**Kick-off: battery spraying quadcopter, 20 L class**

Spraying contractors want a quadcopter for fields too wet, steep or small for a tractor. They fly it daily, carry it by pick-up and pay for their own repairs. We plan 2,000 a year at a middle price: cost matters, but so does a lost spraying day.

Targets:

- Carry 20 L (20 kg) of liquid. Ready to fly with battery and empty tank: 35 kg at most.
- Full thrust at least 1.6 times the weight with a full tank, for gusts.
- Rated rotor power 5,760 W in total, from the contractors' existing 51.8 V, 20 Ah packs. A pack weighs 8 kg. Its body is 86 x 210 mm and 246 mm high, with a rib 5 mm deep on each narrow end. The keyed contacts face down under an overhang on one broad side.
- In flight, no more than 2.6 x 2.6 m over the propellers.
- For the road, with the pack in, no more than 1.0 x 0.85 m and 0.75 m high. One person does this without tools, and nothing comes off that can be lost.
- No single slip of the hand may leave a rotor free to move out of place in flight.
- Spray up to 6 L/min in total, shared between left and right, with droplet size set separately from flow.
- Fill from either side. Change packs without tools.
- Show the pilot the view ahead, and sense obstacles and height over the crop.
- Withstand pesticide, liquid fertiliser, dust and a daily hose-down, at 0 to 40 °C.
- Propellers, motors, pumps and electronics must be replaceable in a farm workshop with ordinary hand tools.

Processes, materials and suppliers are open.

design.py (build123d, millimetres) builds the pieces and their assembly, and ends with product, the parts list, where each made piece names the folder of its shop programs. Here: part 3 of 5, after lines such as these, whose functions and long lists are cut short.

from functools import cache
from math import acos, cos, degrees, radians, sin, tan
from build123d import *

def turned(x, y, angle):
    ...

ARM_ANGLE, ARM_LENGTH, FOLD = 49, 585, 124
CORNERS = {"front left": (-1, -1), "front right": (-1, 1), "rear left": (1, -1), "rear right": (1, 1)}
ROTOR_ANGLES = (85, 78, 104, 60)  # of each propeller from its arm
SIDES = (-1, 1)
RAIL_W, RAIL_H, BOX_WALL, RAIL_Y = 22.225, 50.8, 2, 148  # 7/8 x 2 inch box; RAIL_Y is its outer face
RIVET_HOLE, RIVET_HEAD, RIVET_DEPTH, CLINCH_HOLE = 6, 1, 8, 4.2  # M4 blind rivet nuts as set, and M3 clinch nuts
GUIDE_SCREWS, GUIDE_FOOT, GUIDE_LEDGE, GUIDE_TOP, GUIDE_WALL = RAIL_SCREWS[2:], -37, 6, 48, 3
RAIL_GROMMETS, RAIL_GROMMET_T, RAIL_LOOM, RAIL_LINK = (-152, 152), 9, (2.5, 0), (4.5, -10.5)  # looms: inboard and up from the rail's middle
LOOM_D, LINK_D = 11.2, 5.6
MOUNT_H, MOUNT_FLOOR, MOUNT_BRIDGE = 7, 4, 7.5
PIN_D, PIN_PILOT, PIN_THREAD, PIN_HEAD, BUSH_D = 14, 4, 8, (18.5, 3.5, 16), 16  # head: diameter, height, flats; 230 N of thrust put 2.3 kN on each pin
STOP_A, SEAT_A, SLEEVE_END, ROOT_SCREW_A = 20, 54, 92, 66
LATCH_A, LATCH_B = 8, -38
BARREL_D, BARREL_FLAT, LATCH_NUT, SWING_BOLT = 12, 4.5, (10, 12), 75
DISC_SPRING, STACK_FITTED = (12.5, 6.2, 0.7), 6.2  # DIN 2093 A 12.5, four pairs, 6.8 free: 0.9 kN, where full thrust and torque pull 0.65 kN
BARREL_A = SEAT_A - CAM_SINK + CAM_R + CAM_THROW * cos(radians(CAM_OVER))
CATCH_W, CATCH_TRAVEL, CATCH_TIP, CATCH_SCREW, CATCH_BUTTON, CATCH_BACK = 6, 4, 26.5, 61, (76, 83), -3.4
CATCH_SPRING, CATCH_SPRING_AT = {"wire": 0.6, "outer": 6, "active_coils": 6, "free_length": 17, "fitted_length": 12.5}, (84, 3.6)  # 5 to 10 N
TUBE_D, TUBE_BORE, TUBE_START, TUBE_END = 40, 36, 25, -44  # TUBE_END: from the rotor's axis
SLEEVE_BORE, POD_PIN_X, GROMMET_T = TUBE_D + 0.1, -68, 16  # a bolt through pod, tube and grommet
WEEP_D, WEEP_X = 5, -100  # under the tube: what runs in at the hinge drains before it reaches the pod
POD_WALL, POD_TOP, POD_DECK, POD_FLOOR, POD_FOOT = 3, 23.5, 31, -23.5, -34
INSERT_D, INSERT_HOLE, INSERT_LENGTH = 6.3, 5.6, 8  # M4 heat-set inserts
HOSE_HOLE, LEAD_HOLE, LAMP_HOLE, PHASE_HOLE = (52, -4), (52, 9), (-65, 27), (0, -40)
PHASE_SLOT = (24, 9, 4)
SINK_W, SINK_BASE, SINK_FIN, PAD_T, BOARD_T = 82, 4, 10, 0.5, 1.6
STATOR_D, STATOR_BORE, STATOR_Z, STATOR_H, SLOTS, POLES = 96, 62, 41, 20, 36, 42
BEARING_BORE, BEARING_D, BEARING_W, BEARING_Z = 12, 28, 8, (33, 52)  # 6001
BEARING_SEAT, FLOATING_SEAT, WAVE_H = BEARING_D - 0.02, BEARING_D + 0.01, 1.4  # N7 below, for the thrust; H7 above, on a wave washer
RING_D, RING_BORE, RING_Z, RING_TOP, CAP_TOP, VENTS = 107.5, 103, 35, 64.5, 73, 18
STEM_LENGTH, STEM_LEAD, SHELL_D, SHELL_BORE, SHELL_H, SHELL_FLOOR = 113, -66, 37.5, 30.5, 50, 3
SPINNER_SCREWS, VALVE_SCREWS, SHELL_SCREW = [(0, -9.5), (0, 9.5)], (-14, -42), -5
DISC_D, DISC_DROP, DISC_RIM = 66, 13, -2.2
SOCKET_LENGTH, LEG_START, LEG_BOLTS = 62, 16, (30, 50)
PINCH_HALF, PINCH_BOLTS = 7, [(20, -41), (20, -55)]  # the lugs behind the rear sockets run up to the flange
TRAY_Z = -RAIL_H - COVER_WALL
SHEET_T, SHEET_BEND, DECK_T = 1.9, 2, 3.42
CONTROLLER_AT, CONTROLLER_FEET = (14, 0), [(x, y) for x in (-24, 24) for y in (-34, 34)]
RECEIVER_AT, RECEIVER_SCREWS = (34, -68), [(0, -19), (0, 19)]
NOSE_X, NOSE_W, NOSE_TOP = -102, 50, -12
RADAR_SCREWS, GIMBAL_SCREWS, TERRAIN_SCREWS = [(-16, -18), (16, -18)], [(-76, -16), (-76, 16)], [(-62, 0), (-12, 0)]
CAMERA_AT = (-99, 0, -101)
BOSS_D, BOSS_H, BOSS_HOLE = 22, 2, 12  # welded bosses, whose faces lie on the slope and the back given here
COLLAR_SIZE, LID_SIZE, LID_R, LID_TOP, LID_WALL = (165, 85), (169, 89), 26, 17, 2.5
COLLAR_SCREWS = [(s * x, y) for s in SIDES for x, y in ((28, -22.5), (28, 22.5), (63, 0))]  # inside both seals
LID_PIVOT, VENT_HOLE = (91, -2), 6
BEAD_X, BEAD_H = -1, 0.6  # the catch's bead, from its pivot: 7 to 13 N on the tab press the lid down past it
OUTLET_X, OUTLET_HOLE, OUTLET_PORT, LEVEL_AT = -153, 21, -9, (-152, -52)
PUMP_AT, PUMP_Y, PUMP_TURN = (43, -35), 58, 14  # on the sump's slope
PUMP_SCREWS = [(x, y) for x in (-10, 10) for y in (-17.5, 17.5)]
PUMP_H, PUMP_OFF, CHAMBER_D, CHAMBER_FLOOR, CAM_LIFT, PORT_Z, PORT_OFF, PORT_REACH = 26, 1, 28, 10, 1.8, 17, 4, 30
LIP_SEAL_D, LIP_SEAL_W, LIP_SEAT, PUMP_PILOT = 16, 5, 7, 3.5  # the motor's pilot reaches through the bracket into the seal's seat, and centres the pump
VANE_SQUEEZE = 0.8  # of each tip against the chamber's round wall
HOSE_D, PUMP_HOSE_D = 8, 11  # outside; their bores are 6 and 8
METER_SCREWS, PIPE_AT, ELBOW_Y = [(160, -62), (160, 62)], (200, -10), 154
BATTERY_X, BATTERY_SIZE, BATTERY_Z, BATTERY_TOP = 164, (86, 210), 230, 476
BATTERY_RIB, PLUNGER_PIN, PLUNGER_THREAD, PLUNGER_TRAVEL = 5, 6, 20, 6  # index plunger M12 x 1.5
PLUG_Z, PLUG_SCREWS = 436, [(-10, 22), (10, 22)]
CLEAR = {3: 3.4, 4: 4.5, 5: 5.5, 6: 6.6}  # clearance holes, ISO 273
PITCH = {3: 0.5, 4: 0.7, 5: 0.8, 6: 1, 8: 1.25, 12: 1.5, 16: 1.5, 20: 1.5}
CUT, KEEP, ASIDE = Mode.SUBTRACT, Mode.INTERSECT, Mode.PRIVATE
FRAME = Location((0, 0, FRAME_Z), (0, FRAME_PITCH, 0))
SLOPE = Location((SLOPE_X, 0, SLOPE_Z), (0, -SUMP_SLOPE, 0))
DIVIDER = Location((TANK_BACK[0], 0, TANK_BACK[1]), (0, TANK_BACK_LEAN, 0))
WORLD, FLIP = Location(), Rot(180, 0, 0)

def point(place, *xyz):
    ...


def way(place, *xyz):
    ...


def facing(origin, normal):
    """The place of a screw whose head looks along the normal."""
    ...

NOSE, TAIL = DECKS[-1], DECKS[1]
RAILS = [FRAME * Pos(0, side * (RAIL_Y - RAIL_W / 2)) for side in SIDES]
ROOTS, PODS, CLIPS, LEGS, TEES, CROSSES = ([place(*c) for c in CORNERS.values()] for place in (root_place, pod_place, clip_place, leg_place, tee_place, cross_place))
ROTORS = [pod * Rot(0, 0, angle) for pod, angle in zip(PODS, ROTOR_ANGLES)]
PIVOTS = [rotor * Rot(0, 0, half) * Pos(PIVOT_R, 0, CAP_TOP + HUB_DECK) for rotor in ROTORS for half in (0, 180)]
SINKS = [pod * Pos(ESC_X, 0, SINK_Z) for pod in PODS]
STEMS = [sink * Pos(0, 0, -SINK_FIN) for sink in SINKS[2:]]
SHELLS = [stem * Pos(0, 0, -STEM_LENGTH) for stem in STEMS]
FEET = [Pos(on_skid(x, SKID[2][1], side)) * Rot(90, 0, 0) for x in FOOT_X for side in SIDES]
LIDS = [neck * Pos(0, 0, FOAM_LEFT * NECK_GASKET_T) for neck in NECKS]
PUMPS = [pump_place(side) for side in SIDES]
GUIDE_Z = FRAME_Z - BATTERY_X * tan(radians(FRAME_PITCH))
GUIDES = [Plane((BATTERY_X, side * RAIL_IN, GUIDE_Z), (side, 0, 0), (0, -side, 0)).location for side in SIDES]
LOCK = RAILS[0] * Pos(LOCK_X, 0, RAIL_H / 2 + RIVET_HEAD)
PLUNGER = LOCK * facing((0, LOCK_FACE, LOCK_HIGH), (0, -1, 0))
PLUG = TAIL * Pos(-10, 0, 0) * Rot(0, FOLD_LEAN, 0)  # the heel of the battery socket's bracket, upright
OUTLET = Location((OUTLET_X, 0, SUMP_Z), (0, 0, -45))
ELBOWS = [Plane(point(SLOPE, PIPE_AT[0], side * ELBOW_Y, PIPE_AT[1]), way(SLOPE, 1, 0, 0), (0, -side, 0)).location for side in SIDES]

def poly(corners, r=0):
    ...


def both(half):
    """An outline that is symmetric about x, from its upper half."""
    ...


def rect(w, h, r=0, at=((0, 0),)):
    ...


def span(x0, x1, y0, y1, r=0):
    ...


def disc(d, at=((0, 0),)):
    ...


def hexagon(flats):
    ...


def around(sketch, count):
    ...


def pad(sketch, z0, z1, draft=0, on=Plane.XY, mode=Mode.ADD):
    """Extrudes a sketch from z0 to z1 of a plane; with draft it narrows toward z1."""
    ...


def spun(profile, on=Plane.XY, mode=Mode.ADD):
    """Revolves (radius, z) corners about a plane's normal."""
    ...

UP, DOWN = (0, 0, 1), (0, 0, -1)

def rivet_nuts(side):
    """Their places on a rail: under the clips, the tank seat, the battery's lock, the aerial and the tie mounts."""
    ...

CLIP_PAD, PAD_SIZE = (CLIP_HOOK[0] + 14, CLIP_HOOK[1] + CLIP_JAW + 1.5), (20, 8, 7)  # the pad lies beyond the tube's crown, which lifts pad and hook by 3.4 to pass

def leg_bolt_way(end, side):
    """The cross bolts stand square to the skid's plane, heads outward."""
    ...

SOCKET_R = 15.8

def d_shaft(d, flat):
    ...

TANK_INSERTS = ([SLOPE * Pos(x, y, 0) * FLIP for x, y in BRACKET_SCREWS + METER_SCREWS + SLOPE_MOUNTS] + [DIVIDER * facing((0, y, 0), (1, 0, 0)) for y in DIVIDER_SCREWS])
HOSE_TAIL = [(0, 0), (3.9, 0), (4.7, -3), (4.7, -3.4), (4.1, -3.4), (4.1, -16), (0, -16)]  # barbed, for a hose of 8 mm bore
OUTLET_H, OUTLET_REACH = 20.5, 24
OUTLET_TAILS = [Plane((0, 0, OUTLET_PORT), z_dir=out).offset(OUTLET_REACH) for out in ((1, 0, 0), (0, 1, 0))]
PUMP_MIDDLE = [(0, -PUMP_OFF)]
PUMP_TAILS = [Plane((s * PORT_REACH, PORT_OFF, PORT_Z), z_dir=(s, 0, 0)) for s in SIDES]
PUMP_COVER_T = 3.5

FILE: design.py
def make_pump_cover():
    with BuildPart() as plate:
        pad(disc(CHAMBER_D + 10, PUMP_MIDDLE), 0, PUMP_COVER_T, 2)
        pad(disc(8.4, PUMP_SCREWS), 0, PUMP_COVER_T, 2)
        spun([(14.8, 0), (16.7, 0), (16.7, 1.15), (14.8, 1.15)], Plane((*PUMP_MIDDLE[0], 0)), CUT)  # groove for a 30 x 1.5 O-ring
        pad(disc(3.2, PUMP_SCREWS), 0, PUMP_COVER_T, mode=CUT)
    return plate.part


IMPELLER_W = PUMP_H - CHAMBER_FLOOR - 0.2


def hub_splines():
    return disc(8.6) + around(span(3.5, 5.2, -0.9, 0.9), 8)


def make_impeller_hub():  # takes the torque from the shaft's flat to the rubber
    with BuildPart() as hub:
        for z in (0, IMPELLER_W):
            pad(hub_splines(), IMPELLER_W / 2, z, 0.6)
        pad(d_shaft(6.06, 2.53), 0, IMPELLER_W, mode=CUT)
    return hub.part


def make_impeller():  # as moulded on its hub: every vane is bent against the wall
    with BuildPart() as wheel:
        pad(disc(13), 0, IMPELLER_W)
        pad(around(span(5, CHAMBER_D / 2 + VANE_SQUEEZE, -1.1, 1.1, 1), 8), 0, IMPELLER_W)
        pad(disc(7), 0, IMPELLER_W, mode=CUT)
        add(make_impeller_hub(), mode=CUT)
    return wheel.part


# ================================================================ Bought units

TUBE_TURNS = {1: WORLD, -1: Rot(90, 0, 0)}
TUBES = [root * (WORLD if end == side else FLIP) * TUBE_TURNS[-side].inverse() for root, (end, side) in zip(ROOTS, CORNERS.values())]  # each with its weep hole below


def make_arm_tube():
    """The root's screws and the pod's bolt pin it. The holes for the other hand of arm lie a quarter turn on, so that one tube fits all corners."""
    lean = way(ROOTS[0].inverse() * PODS[0], *UP)
    with BuildPart() as tube:
        pad(disc(TUBE_D), TUBE_START, ARM_LENGTH + TUBE_END, on=Plane.YZ)
        pad(disc(TUBE_BORE), TUBE_START, ARM_LENGTH + TUBE_END, on=Plane.YZ, mode=CUT)
        for hand, turn in TUBE_TURNS.items():
            pad(disc(4.1), -TUBE_D, TUBE_D, on=Plane(turn * Pos(ROOT_SCREW_A, 0)), mode=CUT)
            pad(disc(5.1), -TUBE_D, TUBE_D, on=Plane((ARM_LENGTH + POD_PIN_X, 0, 0), z_dir=way(turn, 0, hand * lean.Y, lean.Z)), mode=CUT)
        pad(disc(WEEP_D), 0, TUBE_D, on=Plane((ARM_LENGTH + WEEP_X, 0, 0), z_dir=(0, 1, -1)), mode=CUT)
    return tube.part


def ring(bore, outside, z0, z1):
    with BuildPart() as part:
        pad(disc(outside), z0, z1)
        pad(disc(bore), z0, z1, mode=CUT)
    return part.part


def make_hinge_bush():
    with BuildPart() as bush:
        spun([(PIN_D / 2 + 0.025, -7), (BUSH_D / 2 - 0.4, -7), (BUSH_D / 2, -6.2), (BUSH_D / 2, 0), (11, 0), (11, 0.95), (PIN_D / 2 + 0.025, 0.95)])
    return bush.part


def make_clip_pad():
    with BuildPart() as bumper:
        pad(rect(*PAD_SIZE[:2]), 0, -PAD_SIZE[2])
        chamfer(bumper.edges().group_by(Axis.Z)[0], 1.5)
    return bumper.part


def make_swing_bolt():
    with BuildPart() as bolt:
        pad(disc(14), -3.5, 3.5)
        pad(disc(6), 5, SWING_BOLT, on=Plane.YZ)
        pad(disc(6.1), -4, 4, mode=CUT)
    return bolt.part


def make_latch_nut():
    d, length = LATCH_NUT
    with BuildPart() as nut:
        pad(disc(d), 0, length)
        pad(disc(6), 0, 8, mode=CUT)
        pad(hexagon(5), 8, length, mode=CUT)
    return nut.part


def make_latch_spring():  # four nested pairs, as pressed
    outside, bore, thick = DISC_SPRING
    step, pair = STACK_FITTED / 4, 2 * thick
    with BuildPart() as stack:
        for foot, s in ((0, 1), (2 * step, -1), (2 * step, 1), (4 * step, -1)):
            spun([(r, foot + s * z) for r, z in ((bore / 2, 0), (bore / 2 + 0.3, 0), (outside / 2, step - pair), (outside / 2, step), (outside / 2 - 0.3, step), (bore / 2, pair))])
    return stack.part


def make_wave_washer():
    thick = 0.3
    wave = (WAVE_H - thick) / 2
    rims = [Edge.make_spline([(*turned(r, 0, a), wave + wave * cos(radians(3 * a))) for a in range(0, 360, 10)], periodic=True) for r in (11.5, 13.8)]
    with BuildPart() as washer:
        extrude(Face.make_surface_from_curves(*rims), thick, UP)
    return washer.part


PHASE_EXIT = 19


def make_stator():
    with BuildPart() as stator:
        spun([(STATOR_BORE / 2, STATOR_Z), (36, STATOR_Z), (36, STATOR_Z + STATOR_H), (STATOR_BORE / 2, STATOR_Z + STATOR_H)])
        pad(around(span(35, STATOR_D / 2 - 0.1, -2, 2), SLOTS), STATOR_Z, STATOR_Z + STATOR_H)
        pad(around(poly(both([(35.5, 2.7), (45.5, 3.5)])), SLOTS), STATOR_Z - 3.5, STATOR_Z + STATOR_H + 3.5)
        pad(rect(*PHASE_SLOT, [PHASE_HOLE]), STATOR_Z - 3, PHASE_EXIT - 6)  # the rubber boot of the leads, which seals their slot
    return stator.part


def make_magnet_ring():
    with BuildPart() as magnets:
        add(ring(STATOR_D + 1, RING_BORE - 0.06, STATOR_Z, STATOR_Z + STATOR_H))
        pad(around(span(47, RING_BORE / 2 - 0.8, -0.5, 0.5), POLES), STATOR_Z, STATOR_Z + STATOR_H, mode=CUT)
    return magnets.part


def make_bearing_inner_ring():
    return ring(BEARING_BORE, 17.1, 0, BEARING_W)


def make_bearing_outer_ring():
    return ring(17.7, BEARING_D, 0, BEARING_W)


def make_arm_lamp():
    with BuildPart() as lamp:
        pad(span(-23, -15, -22, 22, 3), 0, 23.8)
        pad(span(-15.5, -8, -24, 24), 0, 23.8)
    return lamp.part


PLUG_WIRES, PLUG_HOSE = (9.5, 0), (-9.5, 0)  # in the tube's grommet


def make_tube_grommet():
    with BuildSketch() as section:
        Circle(TUBE_BORE / 2)
        add(disc(LOOM_D, [PLUG_WIRES]) + disc(HOSE_D + 0.2, [PLUG_HOSE]), mode=CUT)
    with BuildPart() as plug:
        pad(section.sketch, -GROMMET_T / 2, GROMMET_T / 2, on=Plane.YZ)
        pad(disc(5), -TUBE_D, TUBE_D, mode=CUT)
    return plug.part


def make_rail_grommet():  # slit, so that it goes round looms that lie in the rail
    with BuildSketch() as section:
        RectangleRounded(RAIL_W - 2 * BOX_WALL + 0.1, RAIL_H - 2 * BOX_WALL + 0.1, 2)
        add(disc(LOOM_D, [RAIL_LOOM]) + disc(LINK_D, [RAIL_LINK]), mode=CUT)
    with BuildPart() as block:
        pad(section.sketch, -RAIL_GROMMET_T / 2, RAIL_GROMMET_T / 2, on=Plane.YZ)
    return block.part


def grommet(bore, hole, wall=POD_WALL):
    with BuildPart() as bush:
        spun([(bore / 2, -1), (hole / 2 + 1, -1), (hole / 2 + 1, 0), (hole / 2, 0), (hole / 2, wall + 1), (bore / 2, wall + 1)])
    return bush.part


def make_tie_mount():
    with BuildPart() as mount:
        pad(span(-6, 12, -5, 5, 1.5), 0, MOUNT_H)
        pad(disc(8), MOUNT_FLOOR, MOUNT_H, mode=CUT)
        pad(disc(CLEAR[4]), 0, MOUNT_FLOOR, mode=CUT)
        pad(rect(5, 2.2, at=[(MOUNT_BRIDGE, MOUNT_FLOOR)]), -6, 6, on=Plane.XZ, mode=CUT)
    return mount.part


def make_atomiser_motor():
    with BuildPart() as motor:
        pad(disc(28), 0, 34)
        pad(disc(5.1), 0, 25, mode=CUT)
        pad(disc(3, SPINNER_SCREWS), 0, 6, mode=CUT)
    return motor.part


def make_atomiser_spindle():
    seat = 2 - SHELL_FLOOR - DISC_DROP
    with BuildPart() as spindle:
        pad(disc(5), seat, 25)
        pad(d_shaft(5, 2), seat, seat - 4)
        pad(disc(4), seat - 4, seat - 10)
    return spindle.part


def make_feed_valve():
    """An anti-drip valve whose spout ends over the middle of the disc."""
    x = SHELL_D / 2
    with BuildPart() as valve:
        pad(span(x, x + 3, -5, 5), -47, -4)
        pad(span(x, x + 19, -6, 6, 2), -9, 0)
        pad(disc(13, [(x + 11, 0)]), 0, 12)
        pad(rect(8, 7, 3, [(x + 15, 7)]), -SHELL_H - 7, -2)
        pad(poly([(9, -2.5), (x + 18, 4), (x + 18, 10), (9, 2.5)]), -SHELL_H - 7, -SHELL_H - 2.5)
        pad(disc(CLEAR[3], [(0, z) for z in VALVE_SCREWS]), x, x + 3, on=Plane.YZ, mode=CUT)
    return valve.part


def make_pump_motor():
    with BuildPart() as motor:
        spun([(3.05, 0), (23.5, 0), (23.5, -8), (22, -9), (22, -34), (23.5, -35), (23.5, -40), (21, -42), (8, -42), (8, -43), (0, -43), (0, -30), (3.05, -30)])
        pad(disc(LIP_SEAL_D - 0.1) - disc(6.1), 0, PUMP_PILOT)
        pad(disc(3, PUMP_SCREWS), -7, 0, mode=CUT)
    return motor.part


def make_pump_shaft():
    with BuildPart() as shaft:
        pad(disc(6), -30, SHEET_T + CHAMBER_FLOOR)
        pad(d_shaft(6, 2.5), SHEET_T + CHAMBER_FLOOR, SHEET_T + PUMP_H - 2)
    return shaft.part


def make_lip_seal():
    return ring(6, LIP_SEAL_D, LIP_SEAT - LIP_SEAL_W, LIP_SEAT)


def make_pump_seal():
    with BuildPart() as seal:
        Torus(15.75, 0.75)
    return seal.part


STRAINER_R, STRAINER_WAIST, STRAINER_WALL, STRAINER_WINDOW = 9.1, 7, 0.8, (6.6, 8)


def make_strainer():
    """Its waist leaves a gallery before the outlet's ports, so that both are open at whatever angle the plug comes tight."""
    wide, high = STRAINER_WINDOW
    sill, lintel = OUTLET_PORT - high / 2, OUTLET_PORT + high / 2
    waist = [(STRAINER_WAIST, 6 - OUTLET_H), (STRAINER_WAIST, lintel), (STRAINER_R, lintel + 3)]
    with BuildPart() as thimble:
        spun([*waist, (STRAINER_R, 40), (0, 40), (0, 39.5), (STRAINER_R - STRAINER_WALL, 39.5), *((r - STRAINER_WALL, z) for r, z in waist[::-1])])
        pad(around(span(0, 11, -wide / 2, wide / 2), 4), sill, lintel, mode=CUT)
        pad(around(span(7, 11, -1, 1), 12), 5, 36, mode=CUT)
    return thimble.part


def make_drain_plug():
    with BuildPart() as plug:
        pad(disc(20), -6, 0)
        pad(disc(27), 0, 3)
        pad(hexagon(8), -3, 3, mode=CUT)
    return plug.part


def make_lid_vent():  # lets 8 L/min of air in and no liquid out
    r = VENT_HOLE / 2 + 0.15
    with BuildPart() as vent:
        spun([(2, 0.6), (4, 0.6), (4, 0), (r, 0), (r, -LID_WALL), (r + 0.4, -LID_WALL), (2.6, -8), (2, -8)])
    return vent.part


def make_hose_end():  # in one length with the suction or pressure hose that runs on from it
    with BuildPart() as end:
        spun([*HOSE_TAIL[1:5], (4.1, -9), (PUMP_HOSE_D / 2, -9), (PUMP_HOSE_D / 2, 0)])
    return end.part


def make_hose_clamp():
    with BuildPart() as clamp:
        add(ring(PUMP_HOSE_D - 0.5, PUMP_HOSE_D + 0.5, -8.6, -3.6))
        pad(span(-2, 2, 5.3, 7.8), -8.6, -3.6)
    return clamp.part


def make_level_sensor():  # without the bulge that its nut draws up in the seal behind the wall
    with BuildPart() as sensor:
        spun([(0, -1), (11, -1), (11, 0), (8.1, 0), (8.1, 6), (3, 7), (3, 16), (7.5, 16), (7.5, 34), (3, 34), (3, 44), (0, 44)])
        pad(Rot(0, 0, 30) * hexagon(21), -6, -1)
    return sensor.part


METER_TAILS = [Plane((140, s * (PUMP_Y - PORT_Z), -22.5), z_dir=(-1, 0, 0)) for s in SIDES]


def make_flow_meter():
    with BuildPart() as meter:
        pad(span(150, 210, -54, 54, 6), -27, 0)
        pad(span(152, 168, -69, 69, 4), -SHEET_T, 0)
        pad(span(174, 206, -48, 48, 4), 0, BOSS_H)
        for tip in METER_TAILS:
            spun(HOSE_TAIL, tip)
        pad(disc(CLEAR[4], METER_SCREWS), -2, 0, mode=CUT)
        for s in SIDES:
            pad(disc(8, [PIPE_AT]), s * 42, s * 54, on=Plane.XZ, mode=CUT)
    return meter.part


def make_feed_pipe():
    return ring(6, 8, 8, ELBOW_Y - 42)


def make_check_valve():
    with BuildPart() as elbow:
        for axis in (Plane.XY, Plane.YZ):
            spun([(0, -4), (6.5 if axis == Plane.XY else 6, -4), (6.8, 10), (8.5, 11), (8.5, 19), (6, 19), (6, 22), (0, 22)], axis)
        Sphere(8.2)
        pad(disc(8), 8, 22, mode=CUT)
    return elbow.part


PLUG_BLADES, PLUG_PLAY = [(-29, -13), (-8, -2), (3, 29)], 1  # minus, data and plus, unequal; the pack's sprung contacts take up the play
PLUG_BLADE_X, PLUG_BLADE_HALF = -13, 6


def make_battery():
    w, h = BATTERY_SIZE
    with BuildPart() as pack:
        pad(rect(w, h, 6), BATTERY_Z, BATTERY_TOP - 50)
        chamfer(pack.edges().group_by(Axis.Z)[0], 2)
        pad(rect(w, h) - rect(w - 1.6, h - 1.6, 5.2), BATTERY_Z + 6, BATTERY_Z + 7, mode=CUT)
        pad(rect(w + 2, h + 2 * BATTERY_RIB, 6), BATTERY_TOP - 50, BATTERY_TOP)
        pad(rect(w - 20, h + 2 * BATTERY_RIB, 2), GUIDE_Z + GUIDE_LEDGE - 0.15, BATTERY_TOP - 50)
        pad(span(0, 82, -35, 35, 5), PLUG_Z, BATTERY_TOP - 14)
        pad(rect(36, 6, at=[(0, -h / 2), (0, h / 2)]), BATTERY_Z, GUIDE_Z, mode=CUT)
        pad(rect(5, 130, at=[(-w / 2, 0), (w / 2, 0)]), BATTERY_Z, GUIDE_Z, mode=CUT)
        for relief in (rect(36, h), rect(w, 150)):
            pad(relief, BATTERY_Z, BATTERY_Z + 4, mode=CUT)
        pad(rect(56, 170, 8), BATTERY_TOP - 30, BATTERY_TOP, mode=CUT)
        handle = [(-62, -30), (-56, 2), (56, 2), (62, -30), (50, -30), (46, -7), (-46, -7), (-50, -30)]
        pad(poly([(y, BATTERY_TOP + z) for y, z in handle]), -10, 10, on=Plane.YZ)
        middle, wall = PLUG.position.X - BATTERY_X + PLUG_BLADE_X, PLUG_BLADE_HALF + PLUG_PLAY
        contact = [(wall, 1), (PLUG_BLADE_HALF, 5), (PLUG_BLADE_HALF, 11), (wall, 15)]  # a leaf on each side of a blade, as pressed
        for y0, y1 in PLUG_BLADES:
            pad(span(middle - wall, middle + wall, y0 - PLUG_PLAY, y1 + PLUG_PLAY, 2), PLUG_Z, PLUG_Z + 15, mode=CUT)
            for s in SIDES:
                pad(poly([(middle + s * u, PLUG_Z + z) for u, z in contact]), 2 - y1, -2 - y0, on=Plane.XZ)
        x, foot = PLUNGER.position.X - BATTERY_X, GUIDE_Z + GUIDE_LEDGE - 1  # a ramp pushes the lock's pin back, and it drops into the hole above
        pad(poly([(-h / 2, foot), (-h / 2 - BATTERY_RIB, foot), (-h / 2 - BATTERY_RIB, foot + 20)]), x - 4, x + 4, on=Plane.YZ, mode=CUT)
        pad(disc(PLUNGER_PIN + 1), -PLUNGER_THREAD, -PLUNGER_THREAD - PLUNGER_TRAVEL - 1, on=Plane(Pos(-BATTERY_X, 0) * PLUNGER), mode=CUT)
    return pack.part


def make_battery_socket():
    top = PLUG_Z - PLUG.position.Z
    with BuildPart() as socket:
        pad(span(-25, 0, -33, 33, 3), 12, top - 1)  # the guides carry the pack
        for y0, y1 in PLUG_BLADES:
            pad(span(PLUG_BLADE_X - PLUG_BLADE_HALF, PLUG_BLADE_X + PLUG_BLADE_HALF, y0, y1, 2), top - 1, top + 14)
        chamfer(socket.edges().group_by(Axis.Z)[-1], 1.5)
        pad(disc(4, PLUG_SCREWS), -8, 0, on=Plane.YZ, mode=CUT)
    return socket.part


def make_lock_body():
    with BuildPart() as body:
        pad(disc(12), -PLUNGER_THREAD, 0)
        pad(hexagon(14), 0, 7)
        pad(disc(PLUNGER_PIN + 0.06), -PLUNGER_THREAD, 7, mode=CUT)
    return body.part


def make_lock_plunger():
    r, tip = PLUNGER_PIN / 2, -PLUNGER_THREAD - PLUNGER_TRAVEL
    with BuildPart() as plunger:
        spun([(0, tip), (r - 0.5, tip), (r, tip + 0.5), (r, 7), (7.7, 7), (8, 15), (12.5, 21.5), (12.5, 24.5), (7, 30), (0, 31)])
    return plunger.part


def make_radio_aerial():
    with BuildPart() as aerial:
        spun([(0, -9), (2, -9), (2, 0), (5, 0), (5, 14), (4, 15), (4, 20), (5, 21), (5, 56), (3.5, 60), (2.8, 98), (1.5, 100), (0, 100)])
    return aerial.part


def make_flight_controller():
    with BuildPart() as unit:
        pad(rect(56, 78, 4), 0, 2)
        pad(rect(54, 56, 3), 2, 18)
        pad(rect(46, 1.6, at=[(0, y) for y in range(-24, 25, 6)]), 18, 22)
        pad(disc(CLEAR[3], CONTROLLER_FEET), 0, 2, mode=CUT)
    return unit.part


def make_damper():
    with BuildPart() as damper:
        pad(disc(8), 0, 8)
        pad(disc(3), -DECK_T, 0)
        pad(disc(3), 3, 8, mode=CUT)
    return damper.part

def make_receiver():
    with BuildPart() as unit:
        pad(rect(10, 46, 3), 0, 2)
        pad(rect(26, 30, 2), 0, 13)
        pad(disc(CLEAR[3], RECEIVER_SCREWS), 0, 3, mode=CUT)
    return unit.part


def make_satellite_antenna():
    with BuildPart() as antenna:
        spun([(2, 0), (5, 0), (5, 28), (9, 30), (9, 66), (7, 68), (0, 68), (0, 8), (2, 8)])
    return antenna.part


SENSOR_FOOT = 4.4


def make_obstacle_radar():
    face = NOSE_X - SHEET_T
    with BuildPart() as radar:
        pad(poly([(-27, -55), (27, -55), (22, NOSE_TOP), (-22, NOSE_TOP)], 3), face, face - 10, 5, Plane.YZ)
        pad(disc(CLEAR[3], RADAR_SCREWS), face, face - 10, on=Plane.YZ, mode=CUT)
        pad(disc(6.4, RADAR_SCREWS), face - SENSOR_FOOT, face - 10, on=Plane.YZ, mode=CUT)
    return radar.part


def make_terrain_radar():
    with BuildPart() as radar:
        pad(span(-67, -7, -6, 6, 3), -SENSOR_FOOT, 0)
        pad(span(-57, -17, -24, 24, 5), 0, -12, 5)
        pad(disc(CLEAR[3], TERRAIN_SCREWS), -5, 0, mode=CUT)
    return radar.part


def make_gimbal():
    x, _, z = CAMERA_AT
    top = TRAY_Z - SHEET_T
    with BuildPart() as yoke:
        pad(span(x - 12, -70, -22, 22, 3), top - SENSOR_FOOT, top)
        pad(span(x - 13, x + 15, -27, 27, 4), z + 25, top - 0.5)
        pad(span(x - 8, x + 8, -47, 47), z + 25, z + 29)
        for s in SIDES:
            pad(span(x - 8, x + 8, z - 8, z + 29, 3), s * 42.5, s * 47, on=Plane.XZ)
        pad(disc(6.1, [(x, z)]), -46, 46, on=Plane.XZ, mode=CUT)
        pad(disc(CLEAR[3], GIMBAL_SCREWS), top - 5, top, mode=CUT)
    return yoke.part


def make_camera():
    lamps = [(-27, 0), (27, 0)]
    with BuildPart() as camera:
        pad(rect(84, 34, 9), -12, 14, on=Plane.YZ)
        pad(disc(23, lamps), -12, -15, on=Plane.YZ)
        pad(disc(18, lamps), -15, -10, 35, Plane.YZ, CUT)
        pad(disc(13), -12, -18, 8, Plane.YZ)
        pad(disc(6), -45.9, 45.9, on=Plane.XZ)
    return camera.part


# ================================================================ Standard parts

CAP_HEADS = {3: (5.5, 3, 2.5), 4: (7, 4, 3), 5: (8.5, 5, 4)}  # ISO 4762: head, height, key
BUTTON_HEADS = {3: (5.7, 1.65, 2), 4: (7.6, 2.2, 2.5), 5: (9.5, 2.75, 3), 6: (10.5, 3.3, 4)}  # ISO 7380


@cache
def make_barrel_screw():
    with BuildPart() as screw:
        spun([(0, -8), (1.5, -8), (2, -7.5), (2, 0), (0, 0)])
        pad(hexagon(2), -2.5, 0, mode=CUT)
    return screw.part


def cap_screw(d, length):
    head, high, key = CAP_HEADS[d]
    with BuildPart() as screw:
        spun([(0, -length), (d / 2, -length), (d / 2, 0), (head / 2, 0), (head / 2, high), (0, high)])
        pad(hexagon(key), high / 2, high, mode=CUT)
    return screw.part


@cache
def button_screw(d, length):
    head, high, key = BUTTON_HEADS[d]
    with BuildPart() as screw:
        spun([(0, -length), (d / 2, -length), (d / 2, 0), (head / 2, 0), (head / 2, 0.2 * high), (0.4 * head, 0.6 * high), (0.62 * key, high), (0, high)])
        pad(hexagon(key), high / 3, high, mode=CUT)
    return screw.part


@cache
def tapping_screw(length):
    with BuildPart() as screw:
        spun([(0, -length), (0.3, -length), (1.45, 2.3 - length), (1.45, 0), (2.75, 0), (2.75, 1.4), (1.8, 2.4), (0, 2.4)])
    return screw.part


@cache
def lock_nut(d):
    flats, body, high = {3: (5.5, 2.4, 4), 4: (7, 3.2, 5), 5: (8, 4.7, 6.2), 6: (10, 5.2, 7)}[d]
    with BuildPart() as nut:
        pad(hexagon(flats), 0, body)
        pad(disc(flats - 0.5), body, high)
        pad(disc(d), 0, high, mode=CUT)
    return nut.part


@cache
def shoulder_screw(d, shoulder, thread, length):
    with BuildPart() as screw:
        spun([(0, -length), (thread / 2, -length), (thread / 2, 0), (d / 2 - 0.015, 0), (d / 2 - 0.015, shoulder),
              (d / 2 + 2.5, shoulder), (d / 2 + 2.5, shoulder + 2.5), (d / 2 + 2, shoulder + 3), (0, shoulder + 3)])
        pad(hexagon(d / 2), shoulder, shoulder + 3, mode=CUT)
    return screw.part


@cache
def dowel(d, length):
    with BuildPart() as pin:
        pad(disc(d), 0, length)
        chamfer(pin.edges().filter_by(GeomType.CIRCLE), 0.3)
    return pin.part


def make_rivet_nut():  # at its length as set, without the fold behind the wall
    with BuildPart() as nut:
        spun([(2.35, RIVET_HEAD), (4.5, RIVET_HEAD), (4.5, 0), (RIVET_HOLE / 2, 0), (RIVET_HOLE / 2, -RIVET_DEPTH), (2, -RIVET_DEPTH), (2, -3.5), (2.35, -3.5)])
    return nut.part


def make_pod_insert():  # without the knurls, which melt into the boss
    return ring(4, INSERT_HOLE, -INSERT_LENGTH, 0)


def make_clinch_nut():
    with BuildPart() as nut:
        spun([(1.5, -0.9), (CLINCH_HOLE / 2, -0.9), (CLINCH_HOLE / 2, 0), (3.15, 0), (3.15, 1.5), (1.5, 1.5)])
    return nut.part


def make_tank_insert():  # its flange is spin-welded to the wall, and its thread is blind
    with BuildPart() as insert:
        spun([(2, 0), (BOSS_D / 2, 0), (BOSS_D / 2, -BOSS_H), (BOSS_HOLE / 2, -BOSS_H), (BOSS_HOLE / 2, -11), (0, -11), (0, -7.5), (2, -7.5)])
    return insert.part


# ================================================================ The aircraft

def at(places, spots, z=0, flip=False):
    """A pattern of (x, y) spots on each place; flipped for screws that go in from below."""
    return [place * Pos(x, y, z) * (FLIP if flip else WORLD) for place in places for x, y in spots]


def on(piece, places, *then):
    """Copies of a piece on each place, once for each further move."""
    return [place * move * piece for place in places for move in then or [WORLD]]


def some(piece, count=1, lot=0):
    """The names of one lot of a piece's copies."""
    return [f"{piece}-{lot * count + k + 1}" for k in range(count)]


def lots(lot, **counts):
    return [name for piece, count in counts.items() for name in some(piece.replace("_", " "), count, lot)]


def put(names, place=None, side=UP, travel=60):
    return {"put": names} if place is None else {"put": names, "from": way(place, *side), "travel": travel}


def group(name, steps, *how):
    return [{"group": name, "steps": steps}, put(["@" + name], *how)]


FORKS = ["Left fork-1", "Right fork-1", "Left fork-2", "Right fork-2"]
SOCKETS = [f"{corner.capitalize()} socket-1" for corner in CORNERS]
BLADES = ["CW blade-1", "CW blade-2", *some("CCW blade", 4), "CW blade-3", "CW blade-4"]
HANDS, RAIL_NAMES = ("left", "right"), ("Left rail-1", "Right rail-1")
RIVET_NUTS = [(side > 0, place) for side in SIDES for place in rivet_nuts(side)]
TAILS = ([("Sump outlet-1", OUTLET * tip.location) for tip in OUTLET_TAILS] + [("Flow meter-1", SLOPE * tip.location) for tip in METER_TAILS]
         + [(f"Pump body-{k + 1}", pump * tip.location) for k, pump in enumerate(PUMPS) for tip in PUMP_TAILS])
LEG_BOLT_PLACES = [leg * facing((0, 0, -z), leg_bolt_way(*c)) for leg, c in zip(LEGS, CORNERS.values()) for z in LEG_BOLTS]
SOCKET_WALLS = [SOCKET_R - (14 + z - 3) * tan(radians(1)) for z in LEG_BOLTS] * 4
PINCH_PLACES = [(leg * facing((x, 0, z), (0, side, 0)), PINCH_HALF - (14 - z - 3) * tan(radians(0.6))) for leg, side in zip(LEGS[2:], SIDES) for x, z in PINCH_BOLTS]
SIDE_RAILS = [RAILS[0], RAILS[1] * Rot(0, 0, 180)]  # y inboard
ESCS = [sink * Pos(0, 0, SINK_BASE + PAD_T) for sink in SINKS]
CONTROLLER, RECEIVER = NOSE * Pos(*CONTROLLER_AT, DECK_T + 8), NOSE * Pos(*RECEIVER_AT, DECK_T)
BELLY = NOSE * Pos(0, 0, TRAY_Z - SHEET_T)
ALONG_X, ALONG_Y, BACK_X, BACK_Y = (1, 0, 0), (0, 1, 0), (-1, 0, 0), (0, -1, 0)


def bodies():
    found = {"frame": [RAIL_NAMES[0]], "camera": ["Camera-1"], "battery": ["Battery-1"], "battery lock": ["Lock plunger-1"]}
    for k, corner in enumerate(CORNERS):
        found[f"{corner} arm"] = lots(k, Arm_root=1, Cam_pad=1, Root_screw=2, Hinge_pin=2, Arm_tube=1, Tube_grommet=1, Motor_base=1, Pod_cover=1, Pod_gasket=1, Pod_insert=6,
                                      Pod_bolt=6, Pod_washer=6, Tube_bolt=1, Tube_nut=1, Side_screw=2, Lamp_box=1, Arm_lamp=1, Lamp_screw=2, Lamp_grommet=1, Heat_sink=1,
                                      Sink_screw=4, Thermal_pad=1, Speed_controller=1, Controller_screw=4, Stator_carrier=1, Stator=1, Bearing_outer_ring=2, Wave_washer=1,
                                      Motor_screw=4, Motor_washer=4, Motor_sleeve=4)
        found[f"{corner} rotor"] = lots(k, Bell_cap=1, Rotor_ring=1, Magnet_ring=1, Motor_shaft=1, Bearing_inner_ring=2, Shaft_screw=1, Shaft_washer=1, Propeller_hub=1,
                                        Hub_plate=1, Hub_screw=4, Blade_bolt=2, Blade_nut=2, Blade_washer=4, Bearing_spacer=1)
        found[f"{corner} swing bolt"] = lots(k, Swing_bolt=1, Latch_barrel=1, Latch_spring=1, Latch_nut=1, Barrel_screw=1)
        found[f"{corner} lever"], found[f"{corner} safety catch"] = lots(k, Latch_lever=1, Catch_spring=1), lots(k, Safety_catch=1, Catch_screw=1, Catch_washer=1)
        for n in (1, 2):
            found[f"{corner} blade {n}"] = [BLADES[2 * k + n - 1]]
    for k, hand in enumerate(HANDS):
        found[f"rear {hand} arm"] += lots(k, Atomiser_stem=1, Stem_screw=4, Atomiser_shell=1, Shell_screw=2, Atomiser_motor=1, Atomiser_screw=2, Feed_valve=1, Valve_screw=2,
                                          Hose_grommet=1, Lead_grommet=1)
        found[f"front {hand} arm"] += lots(k, Hose_blank=1, Lead_blank=1, Grommet_blank=1)
        found[f"{hand} disc"], found[f"{hand} impeller"] = lots(k, Atomiser_spindle=1, Atomiser_disc=1, Disc_nut=1), lots(k, Pump_shaft=1, Impeller_hub=1, Impeller=1)
        found[f"{hand} lid"], found[f"{hand} catch"] = lots(k, Tank_lid=1, Lid_gasket=1, Lid_vent=1), lots(k, Lid_catch=1)
    return found


def hinge(name, parent, child, place, axis=UP, **more):
    return {"name": name, "type": "hinge", "on": parent, "moves": child, "at": place.position, "axis": way(place, *axis), **more}


def slide(name, parent, place, axis, travel, **more):
    return hinge(name, parent, name, place, axis, range=[0, travel], **more) | {"type": "slide"}


LEVER_FREE, BOLT_FREE, BLADE_FOLD, BLADE_SPLAY = 60, 30, 114, 10
LID_PRESSED = -0.2  # into its gasket, while the catch's bead passes
LEVER_OPEN, BOLT_OPEN = (107, 107, 112, 112), (44, 44, 49, 49)  # until the levers meet the covers
SPIN = (-1, 1, 1, -1)  # diagonal rotors turn alike


def stowed(k, corner):
    """Both blades laid back along the arm, a little away from the tank, and the latch thrown off."""
    end, side = CORNERS[corner]
    return {f"{corner} rotor": 90 + end * side * BLADE_SPLAY - ROTOR_ANGLES[k], f"{corner} blade 1": 90, f"{corner} blade 2": -90,
            f"{corner} lever": LEVER_FREE, f"{corner} swing bolt": BOLT_FREE}


def joints():
    found = []
    for k, (corner, root) in enumerate(zip(CORNERS, ROOTS)):
        bolt, lever, catch, arm, rotor = (f"{corner} {part}" for part in ("swing bolt", "lever", "safety catch", "arm", "rotor"))
        clamped = lots(k, Latch_lever=1, Cam_pad=1)
        found += [hinge(bolt, "frame", bolt, root * Pos(LATCH_A, LATCH_B), DOWN, range=[0, BOLT_OPEN[k]], after={lever: LEVER_FREE}, holds_by=clamped),
                  hinge(lever, bolt, lever, root * Pos(BARREL_A, LATCH_B), DOWN, range=[0, LEVER_OPEN[k]], after={catch: CATCH_TRAVEL}, holds_by=lots(k, Safety_catch=1, Arm_root=1)),
                  slide(catch, lever, root * Pos(BARREL_A + CATCH_SCREW, LATCH_B), ALONG_X, CATCH_TRAVEL),
                  hinge(f"{corner} fold", "frame", arm, root, range=[0, FOLD], after=stowed(k, corner), holds_by=clamped),
                  hinge(rotor, arm, rotor, PODS[k] * Pos(0, 0, STATOR_Z))]
        found += [hinge(f"{corner} blade {n + 1}", rotor, f"{corner} blade {n + 1}", PIVOTS[2 * k + n], range=[-BLADE_FOLD, BLADE_FOLD],
                        holds_by=[f"Blade washer-{4 * k + 2 * n + 1}", BLADES[2 * k + n]]) for n in (0, 1)]
    for k, hand in enumerate(HANDS):
        found += [hinge(f"{hand} atomiser", f"rear {hand} arm", f"{hand} disc", SHELLS[k] * Pos(0, 0, -SHELL_H)),
                  hinge(f"{hand} pump", "frame", f"{hand} impeller", PUMPS[k]),
                  hinge(f"{hand} catch", "frame", f"{hand} catch", LIDS[k] * Pos(LID_PIVOT[0], 0, LID_PIVOT[1]), ALONG_Y, range=[0, 180],
                        after={f"{hand} lid": LID_PRESSED}, holds_by=lots(k, Lid_catch=1, Tank_lid=1)),
                  hinge(f"{hand} lid", "frame", f"{hand} lid", LIDS[k] * Pos(-LID_PIVOT[0], 0, LID_PIVOT[1]), BACK_Y, range=[LID_PRESSED, 186],
                        after={f"{hand} catch": 90}, holds_by="hand")]
    return found + [hinge("gimbal", "frame", "camera", NOSE * Pos(CAMERA_AT), BACK_Y, range=[-15, 90]),
                    slide("battery lock", "frame", PLUNGER, UP, PLUNGER_TRAVEL),
                    slide("battery", "frame", Pos(BATTERY_X, 0, GUIDE_Z), UP, 260, comes_out=True, after={"battery lock": PLUNGER_TRAVEL}, holds_by=["Lock plunger-1", "Battery-1"])]


def springs():
    x, y = BARREL_A + CATCH_SPRING_AT[0], LATCH_B + CATCH_SPRING_AT[1]
    return [{"copy": f"Catch spring-{k + 1}", "from": [f"{corner} safety catch", point(root, x, y)], "to": [f"{corner} lever", point(root, x + CATCH_SPRING["fitted_length"], y)]}
            for k, (corner, root) in enumerate(zip(CORNERS, ROOTS))]


def drives():
    # 80 rpm/V gives 0.119 N m an ampere: 50 A in the windings without end, 110 A for seconds.
    # Hover at 51.5 kg takes 5.5 N m at 2,200 rpm; 230 N of thrust takes 10 N m at 3,000 rpm.
    found = [{"joint": f"{corner} rotor", "by": lots(k, Stator=1, Magnet_ring=1), "rated": 6, "peak": 13, "speed": 4320 * 6} for k, corner in enumerate(CORNERS)]
    for k, hand in enumerate(HANDS):
        found += [{"joint": f"{hand} atomiser", "by": lots(k, Atomiser_motor=1, Atomiser_spindle=1), "rated": 0.07, "peak": 0.18, "speed": 16000 * 6},
                  {"joint": f"{hand} pump", "by": lots(k, Pump_motor=1, Pump_shaft=1), "rated": 0.2, "peak": 0.5, "speed": 4500 * 6}]
    return found + [{"joint": "gimbal", "by": ["Gimbal-1", "Camera-1"], "rated": 0.1, "peak": 0.2, "speed": 90}]


def frame_order():
    def side(k):
        out = (0, SIDES[k], 0)
        nuts = [put([f"Rivet nut-{n}"], place, UP, 15) for n, (rail, place) in enumerate(RIVET_NUTS, 1) if rail == k]
        return [put([RAIL_NAMES[k]]), *nuts, put(lots(2 * k, Rail_grommet=1), FRAME, BACK_X, 80), put(lots(2 * k + 1, Rail_grommet=1), FRAME, ALONG_X, 80),
                put([FORKS[k]], FRAME, BACK_X), put([FORKS[k + 2]], FRAME, ALONG_X),
                put(some("Rail screw", 4, k) + some("Rail screw", 4, k + 2), FRAME, out),
                put(some("Battery guide", 1, k), GUIDES[k]), put(some("Guide screw", 2, k), GUIDES[k])]
    steps = [*side(0), put([*some("End beam", 2), "Divider-1"], WORLD, ALONG_Y, 80), *group("right side", side(1), WORLD, ALONG_Y, 80)]
    for k, hand in enumerate(HANDS):
        skid = [put(some("Skid", 1, k))]
        for c in (k, k + 2):
            skid += [put([SOCKETS[c]], LEGS[c]), put(some("Leg bolt", 2, c), LEG_BOLT_PLACES[2 * c]), put(some("Leg nut", 2, c), LEG_BOLT_PLACES[2 * c], DOWN, 10),
                     put(some("Foot half", 1, 2 * c), FEET[c]), put(some("Foot half", 1, 2 * c + 1), FEET[c], DOWN),
                     put(some("Foot bolt", 2, c), FEET[c]), put(some("Foot nut", 2, c), FEET[c], DOWN)]
        skid += [put(some("Pinch bolt", 2, k), PINCH_PLACES[2 * k][0]), put(some("Pinch nut", 2, k), PINCH_PLACES[2 * k][0], DOWN, 10)]
        steps += [*(put(some(piece, 2, k), WORLD, (0, SIDES[k], 0)) for piece in ("Rail spacer", "Divider screw")), *group(f"{hand} skid", skid, NOSE, DOWN)]
    steps.append(put(some("Beam bolt", 8), NOSE, UP, 80))
    for k, end in enumerate(("Front", "Rear")):
        tube = [put([f"{end} cross tube-1"])]
        for c in (2 * k, 2 * k + 1):
            tube += [put(some("Cross tube end", 1, c), CROSSES[c], BACK_X), put(some("Cross bolt", 1, c), CROSSES[c]), put(some("Cross nut", 1, c), CROSSES[c], DOWN)]
        steps += group(f"{end.lower()} cross tube", tube, TEES[2 * k])
    for c, (tee, clip, root) in enumerate(zip(TEES, CLIPS, ROOTS)):
        steps += [put(some("Tee half", 1, 2 * c), tee, UP, 30), put(some("Tee half", 1, 2 * c + 1), tee, DOWN, 30), put(some("Tee bolt", 2, c), tee, UP, 30),
                  put(some("Tee nut", 2, c), tee, DOWN, 30), put(some("Arm clip", 1, c), clip, ALONG_Y), put(some("Clip screw", 4, c), clip, ALONG_Y),
                  put(some("Clip pad", 1, c), clip, DOWN, 10), put(some("Hinge bush", 1, 2 * c), root, UP, 12), put(some("Hinge bush", 1, 2 * c + 1), root, DOWN, 12)]
    return steps + [put(some("Tank seat", 2), FRAME), put(some("Seat screw", 4), FRAME), put(some("Radio aerial", 2), FRAME, DOWN, 20),
                    put(["Lock block-1"], LOCK), put(some("Lock screw", 2), LOCK), put(["Lock body-1", "Lock plunger-1"], PLUNGER),
                    put(some("Tie mount", 7), NOSE), put(some("Mount screw", 7), NOSE), put(some("Tie mount", 10)[7:], FRAME, DOWN, 20), put(some("Rail mount screw", 3), FRAME, DOWN, 20)]


def electronics_order():
    return [*group("front tray", [put(["Front tray-1"]), put(some("Tray grommet", 3), NOSE)], NOSE, BACK_X), put(["Rear tray-1"], TAIL, ALONG_X), put(some("Tray screw", 4), NOSE, DOWN, 20),
            *group("nose bracket", [put(["Nose bracket-1"]), put(some("Clinch nut", 4), NOSE), put(some("Clinch nut", 2, 2), NOSE, ALONG_X)], NOSE, DOWN),
            put(some("Nose screw", 2), NOSE, DOWN), put(["Obstacle radar-1"], NOSE, BACK_X), put(some("Radar screw", 2), NOSE, BACK_X),
            put(["Gimbal-1", "Camera-1"], NOSE, DOWN), put(["Terrain radar-1"], NOSE, DOWN), put(some("Sensor screw", 4), NOSE, DOWN, 20),
            put(["Hub board-1", "Payload board-1", "Power board-1"], NOSE, UP, 110), put(some("Board screw", 12), NOSE, UP, 110),
            *group("deck", [put(["Avionics deck-1"]), put(some("Damper", 4) + some("Satellite antenna", 2) + ["Receiver-1"], NOSE), put(some("Antenna screw", 2), NOSE, DOWN),
                            put(["Flight controller-1"], NOSE), put(some("Avionics screw", 6), NOSE)], NOSE),
            put(some("Deck screw", 2), NOSE),
            put(["Socket bracket-1"], TAIL), put(some("Bracket screw", 2), TAIL), put(["Battery socket-1"], WORLD, BACK_X), put(some("Socket screw", 2), WORLD, ALONG_X)]


def atomiser_order(k):
    stem, shell = STEMS[k], SHELLS[k]
    head = [put(lots(k, Atomiser_shell=1)), put(lots(k, Atomiser_motor=1, Atomiser_spindle=1), shell, UP, 90), put(lots(k, Atomiser_screw=2), shell, DOWN),
            put(lots(k, Feed_valve=1), shell, ALONG_X), put(lots(k, Valve_screw=2), shell, ALONG_X), put(lots(k, Atomiser_disc=1), shell, DOWN), put(lots(k, Disc_nut=1), shell, DOWN)]
    return [put(lots(k, Hose_grommet=1, Lead_grommet=1, Atomiser_stem=1), stem, DOWN), put(lots(k, Stem_screw=4), stem, DOWN, 140), *group(f"{HANDS[k]} atomiser head", head, shell, DOWN),
            put(some("Shell screw", 1, 2 * k), shell, BACK_Y), put(some("Shell screw", 1, 2 * k + 1), shell, ALONG_Y)]


def arm_order(k, corner):
    pod, root = PODS[k], ROOTS[k]

    def fit(side=UP, travel=60, place=pod, **counts):
        return put(lots(k, **counts), place, side, travel)
    bell = [fit(place=None, Bell_cap=1), fit(Motor_shaft=1), fit(DOWN, Rotor_ring=1), fit(DOWN, Magnet_ring=1)]
    motor = [fit(place=None, Stator_carrier=1), put(lots(2 * k, Bearing_inner_ring=1, Bearing_outer_ring=1), pod, DOWN),
             fit(Bearing_spacer=1, Wave_washer=1), put(lots(2 * k + 1, Bearing_inner_ring=1, Bearing_outer_ring=1), pod), fit(Stator=1), *group(f"{corner} bell", bell, pod),
             fit(DOWN, Shaft_washer=1), fit(DOWN, Shaft_screw=1)]
    top = [fit(place=None, Motor_base=1), fit(DOWN, Pod_insert=6, Lamp_grommet=1), fit(Tube_nut=1), fit(Arm_lamp=1), fit(Lamp_box=1), fit(DOWN, Lamp_screw=2),
           *group(f"{corner} motor", motor, pod), fit(DOWN, Motor_sleeve=4), fit(DOWN, Motor_washer=4), fit(DOWN, Motor_screw=4)]
    bottom = [fit(place=None, Pod_cover=1), fit(Heat_sink=1, Pod_gasket=1), fit(DOWN, Sink_screw=4), fit(Thermal_pad=1), fit(Speed_controller=1), fit(Controller_screw=4)]
    arm = [fit(place=None, Arm_tube=1), fit(ALONG_X, Tube_grommet=1), fit(BACK_X, 80, Arm_root=1), fit(ALONG_X, Cam_pad=1), put(some("Root screw", 1, 2 * k), root),
           put(some("Root screw", 1, 2 * k + 1), root, DOWN), *group(f"{corner} pod bottom", bottom, pod, DOWN)]
    blanks = [fit(DOWN, Hose_blank=1, Lead_blank=1), {"put": lots(k, Grommet_blank=1), "path": [way(pod, 30, 0, 0), way(pod, 0, 0, 60)]}]
    latch = [fit(place=None, Latch_lever=1), *group(f"{corner} safety catch", [fit(place=None, Safety_catch=1), fit(ALONG_X, Catch_spring=1)], root, ALONG_Y),
             fit(BACK_Y, place=root, Catch_washer=1), fit(BACK_Y, place=root, Catch_screw=1), fit(place=root, Latch_barrel=1), fit(BACK_Y, place=root, Latch_spring=1),
             fit(BACK_Y, place=root, Latch_nut=1), fit(BACK_X, place=root, Swing_bolt=1), fit(place=root, Barrel_screw=1)]
    return [*group(f"{corner} arm", arm + (atomiser_order(k - 2) if k > 1 else blanks), root, ALONG_X),
            put(some("Hinge pin", 1, 2 * k), root, UP, 25), put(some("Hinge pin", 1, 2 * k + 1), root, DOWN, 25),
            {"group": f"{corner} latch", "steps": latch}, {"put": [f"@{corner} latch"], "path": [way(root, *turned(20, 0, -10), 0), way(root, *turned(70, 0, -35), 0)]},
            fit(UP, 30, root, Latch_pin=1), *group(f"{corner} pod top", top, pod),
            fit(DOWN, 80, Tube_bolt=1), fit(DOWN, Pod_washer=6), fit(DOWN, Pod_bolt=6), fit(UP, 90, Side_screw=2)]


def tank_order():
    pumps = [put(["Pump bracket-1"], SLOPE, DOWN), put(["Flow meter-1"], SLOPE, DOWN), put(some("Pump bracket screw", 6), SLOPE, DOWN)]
    lids = []
    for k, (hand, pump, lid) in enumerate(zip(HANDS, PUMPS, LIDS)):
        head = [put(lots(k, Pump_body=1)), put(lots(k, Lip_seal=1), pump, DOWN)]
        pumps += [put(lots(k, Pump_motor=1, Pump_shaft=1), pump, DOWN), *group(f"{hand} pump head", head, pump, UP, 30),
                  *group(f"{hand} impeller", [put(lots(k, Impeller_hub=1)), put(lots(k, Impeller=1), pump, UP, 25)], pump, UP, 25),  # joined in the rubber's mould
                  *group(f"{hand} pump cover", [put(lots(k, Pump_cover=1)), put(lots(k, Pump_seal=1), pump, DOWN)], pump, UP, 20), put(lots(k, Pump_screw=4), pump, UP, 40)]
        lids += [put(lots(k, Neck_gasket=1), lid), put(lots(k, Lid_collar=1), lid), put(lots(k, Collar_screw=len(COLLAR_SCREWS)), lid),
                 *group(f"{hand} lid", [put(lots(k, Tank_lid=1)), put(lots(k, Lid_gasket=1), lid, DOWN), put(lots(k, Lid_vent=1), lid)], lid),
                 put(lots(k, Lid_catch=1), lid, ALONG_X, 30) | {"aside": {name: way(lid, 0, 0, -BEAD_H) for name in lots(k, Tank_lid=1, Lid_gasket=1, Lid_vent=1)}},
                 put(lots(k, Lid_pin=2), lid, (0, SIDES[k], 0), 40)]
    tank = [put(["Tank-1"]), put(some("Tank insert", 8), SLOPE, DOWN), put(some("Tank insert", 4, 2), DIVIDER, ALONG_X), put(["Level sensor-1"], WORLD, DOWN),
            put(some("Tie mount", 12)[10:], SLOPE, DOWN), put(some("Tank screw", 2, 2), SLOPE, DOWN),
            put(["Sump outlet-1"], WORLD, DOWN), put(["Drain plug-1", "Strainer-1"], WORLD, DOWN, 70), *pumps, *lids,
            *(put([f"Hose {part}-{n}"], tail, UP, 12) for n, (_, tail) in enumerate(TAILS, 1) for part in ("end", "clamp"))]
    feeds = [put(some(piece, 1, k), ELBOWS[k], DOWN, 30) for k in (0, 1) for piece in ("Feed pipe", "Check valve")]
    return [*group("tank", tank, WORLD, UP, 420), {"put": some("Tank screw", 4), "path": [way(DIVIDER, 40, 0, 0), [0, 0, 300]]}, *feeds]


def order():
    """Every machine screw without a lock nut goes in with threadlocker; at PC-ABS and ABS, which that would crack, the screw has a nylon patch instead."""
    steps = frame_order() + electronics_order() + tank_order()
    for k, corner in enumerate(CORNERS):
        steps += arm_order(k, corner)
    steps += [put(["Front cover-1", "Rear cover-1"], NOSE, UP, 120), put(some("Cover screw", 8), NOSE, DOWN, 110)]
    for k, (corner, rotor) in enumerate(zip(CORNERS, ROTORS)):
        washers = some("Blade washer", 4, k)
        propeller = [put(lots(k, Propeller_hub=1)), *(put(names, rotor) for names in (washers[::2], BLADES[2 * k:2 * k + 2], washers[1::2], lots(k, Hub_plate=1), lots(k, Blade_bolt=2))),
                     put(lots(k, Blade_nut=2), rotor, DOWN)]
        steps += [*group(f"{corner} propeller", propeller, rotor), put(lots(k, Hub_screw=4), rotor)]
    return steps + [put(["Battery-1"], WORLD, UP, 400) | {"aside": {"Lock plunger-1": way(PLUNGER, 0, 0, PLUNGER_TRAVEL)}}]


def joins():
    found = [["Sump outlet-1", "Tank-1", "weld"], ["Level sensor-1", "Tank-1", "press"]]
    found += [[name, "Tank-1", "weld"] for name in some("Tank insert", len(TANK_INSERTS))] + [[name, "Front tray-1", "press"] for name in some("Tray grommet", 3)]
    found += [[f"Rivet nut-{n}", RAIL_NAMES[rail], "crimp"] for n, (rail, _) in enumerate(RIVET_NUTS, 1)]
    found += [[name, "Nose bracket-1", "press"] for name in some("Clinch nut", 6)]
    for n, (host, _) in enumerate(TAILS, 1):
        found += [[f"Hose end-{n}", host, "press"], [f"Hose clamp-{n}", f"Hose end-{n}", "crimp"]]
    for k, fork in enumerate(FORKS):
        found += [[name, fork, "press"] for name in lots(k, Hinge_bush=2, Latch_pin=1)] + [[f"Rail grommet-{k + 1}", RAIL_NAMES[k // 2], "press"]]
        found += [[fork, RAIL_NAMES[k % 2], "glue"], [fork, f"End beam-{k // 2 + 1}", "glue"], [f"Bearing outer ring-{2 * k + 1}", f"Stator carrier-{k + 1}", "press"]]
        # The pod inserts are melted in, and the rotor ring is pressed on with retaining compound
        for piece, count, host, how in (("Arm tube", 1, "Arm root", "glue"), ("Tube grommet", 1, "Arm tube", "press"), ("Pod insert", 6, "Motor base", "press"),
                                        ("Cam pad", 1, "Arm root", "press"), ("Tube nut", 1, "Motor base", "press"),
                                        ("Lamp grommet", 1, "Motor base", "press"), ("Heat sink", 1, "Pod cover", "glue"), ("Pod gasket", 1, "Pod cover", "glue"),
                                        ("Stator", 1, "Stator carrier", "glue"), ("Motor shaft", 1, "Bell cap", "press"), ("Rotor ring", 1, "Bell cap", "press"),
                                        ("Magnet ring", 1, "Rotor ring", "glue"), ("Clip pad", 1, "Arm clip", "glue")):
            found += [[name, f"{host}-{k + 1}", how] for name in some(piece, count, k)]
    for n in (1, 2):
        found += [[f"Lip seal-{n}", f"Pump body-{n}", "press"], [f"Impeller-{n}", f"Impeller hub-{n}", "overmould"], [f"Lid gasket-{n}", f"Tank lid-{n}", "press"],
                  [f"Feed pipe-{n}", "Flow meter-1", "press"], [f"Feed pipe-{n}", f"Check valve-{n}", "press"],  # push-in collets with O-rings
                  [f"Lid vent-{n}", f"Tank lid-{n}", "press"], [f"Grommet blank-{n}", f"Tube grommet-{n}", "press"],
                  *([f"{kind} blank-{n}", f"Pod cover-{n}", "press"] for kind in ("Hose", "Lead")),
                  *([f"{kind} grommet-{n}", f"Pod cover-{n + 2}", "press"] for kind in ("Hose", "Lead")), *([pin, f"Lid collar-{n}", "press"] for pin in some("Lid pin", 2, n - 1))]
    return found


def show():
    def spraying(turns):
        rotors = {f"{corner} rotor": spin * 360 * turns for corner, spin in zip(CORNERS, SPIN)}
        return rotors | {f"{hand} {drive}": side * 720 * turns for hand, side in zip(HANDS, SIDES) for drive in ("atomiser", "pump")}

    def all_round(joint, value):
        return {f"{corner} {joint}": value for corner in CORNERS}
    stow = {name: angle for k, corner in enumerate(CORNERS) for name, angle in stowed(k, corner).items()}
    parked = {name: angle + spraying(4).get(name, 0) for name, angle in stow.items() if "swing bolt" not in name}
    filling = [("lid", LID_PRESSED, 0.1), ("catch", 90, 0.2), ("lid", 100, 0.4), ("lid", LID_PRESSED, 0.4), ("catch", 0, 0.2), ("lid", 0, 0.1)]
    return [*({"move": {f"left {joint}": angle}, "seconds": seconds} for joint, angle, seconds in filling),
            {"move": spraying(4) | {"gimbal": 70}, "seconds": 3, "steady": True}, {"move": all_round("safety catch", CATCH_TRAVEL), "seconds": 0.2}, {"move": parked, "seconds": 0.8},
            {"move": all_round("swing bolt", BOLT_FREE) | all_round("safety catch", 0), "seconds": 0.3},
            *({"move": {f"{end} {hand} fold": FOLD for hand in HANDS}, "seconds": 1} for end in ("rear", "front"))]


def thread(d, start, end, male=False, pitch=None):
    return {"male": male, "d": d, "pitch": pitch or PITCH[d], "from": start, "to": end}


def unit(name, material, finish, grams, *threads):
    return {"bought": name, "material": material, "finish": finish, "grams": grams} | ({"threads": threads} if threads else {})


BLACK, ANODISED, PAINTED, GREY = "#1c1c1e plastic", "black anodised", "#161617 paint", "#8e8f93 plastic"
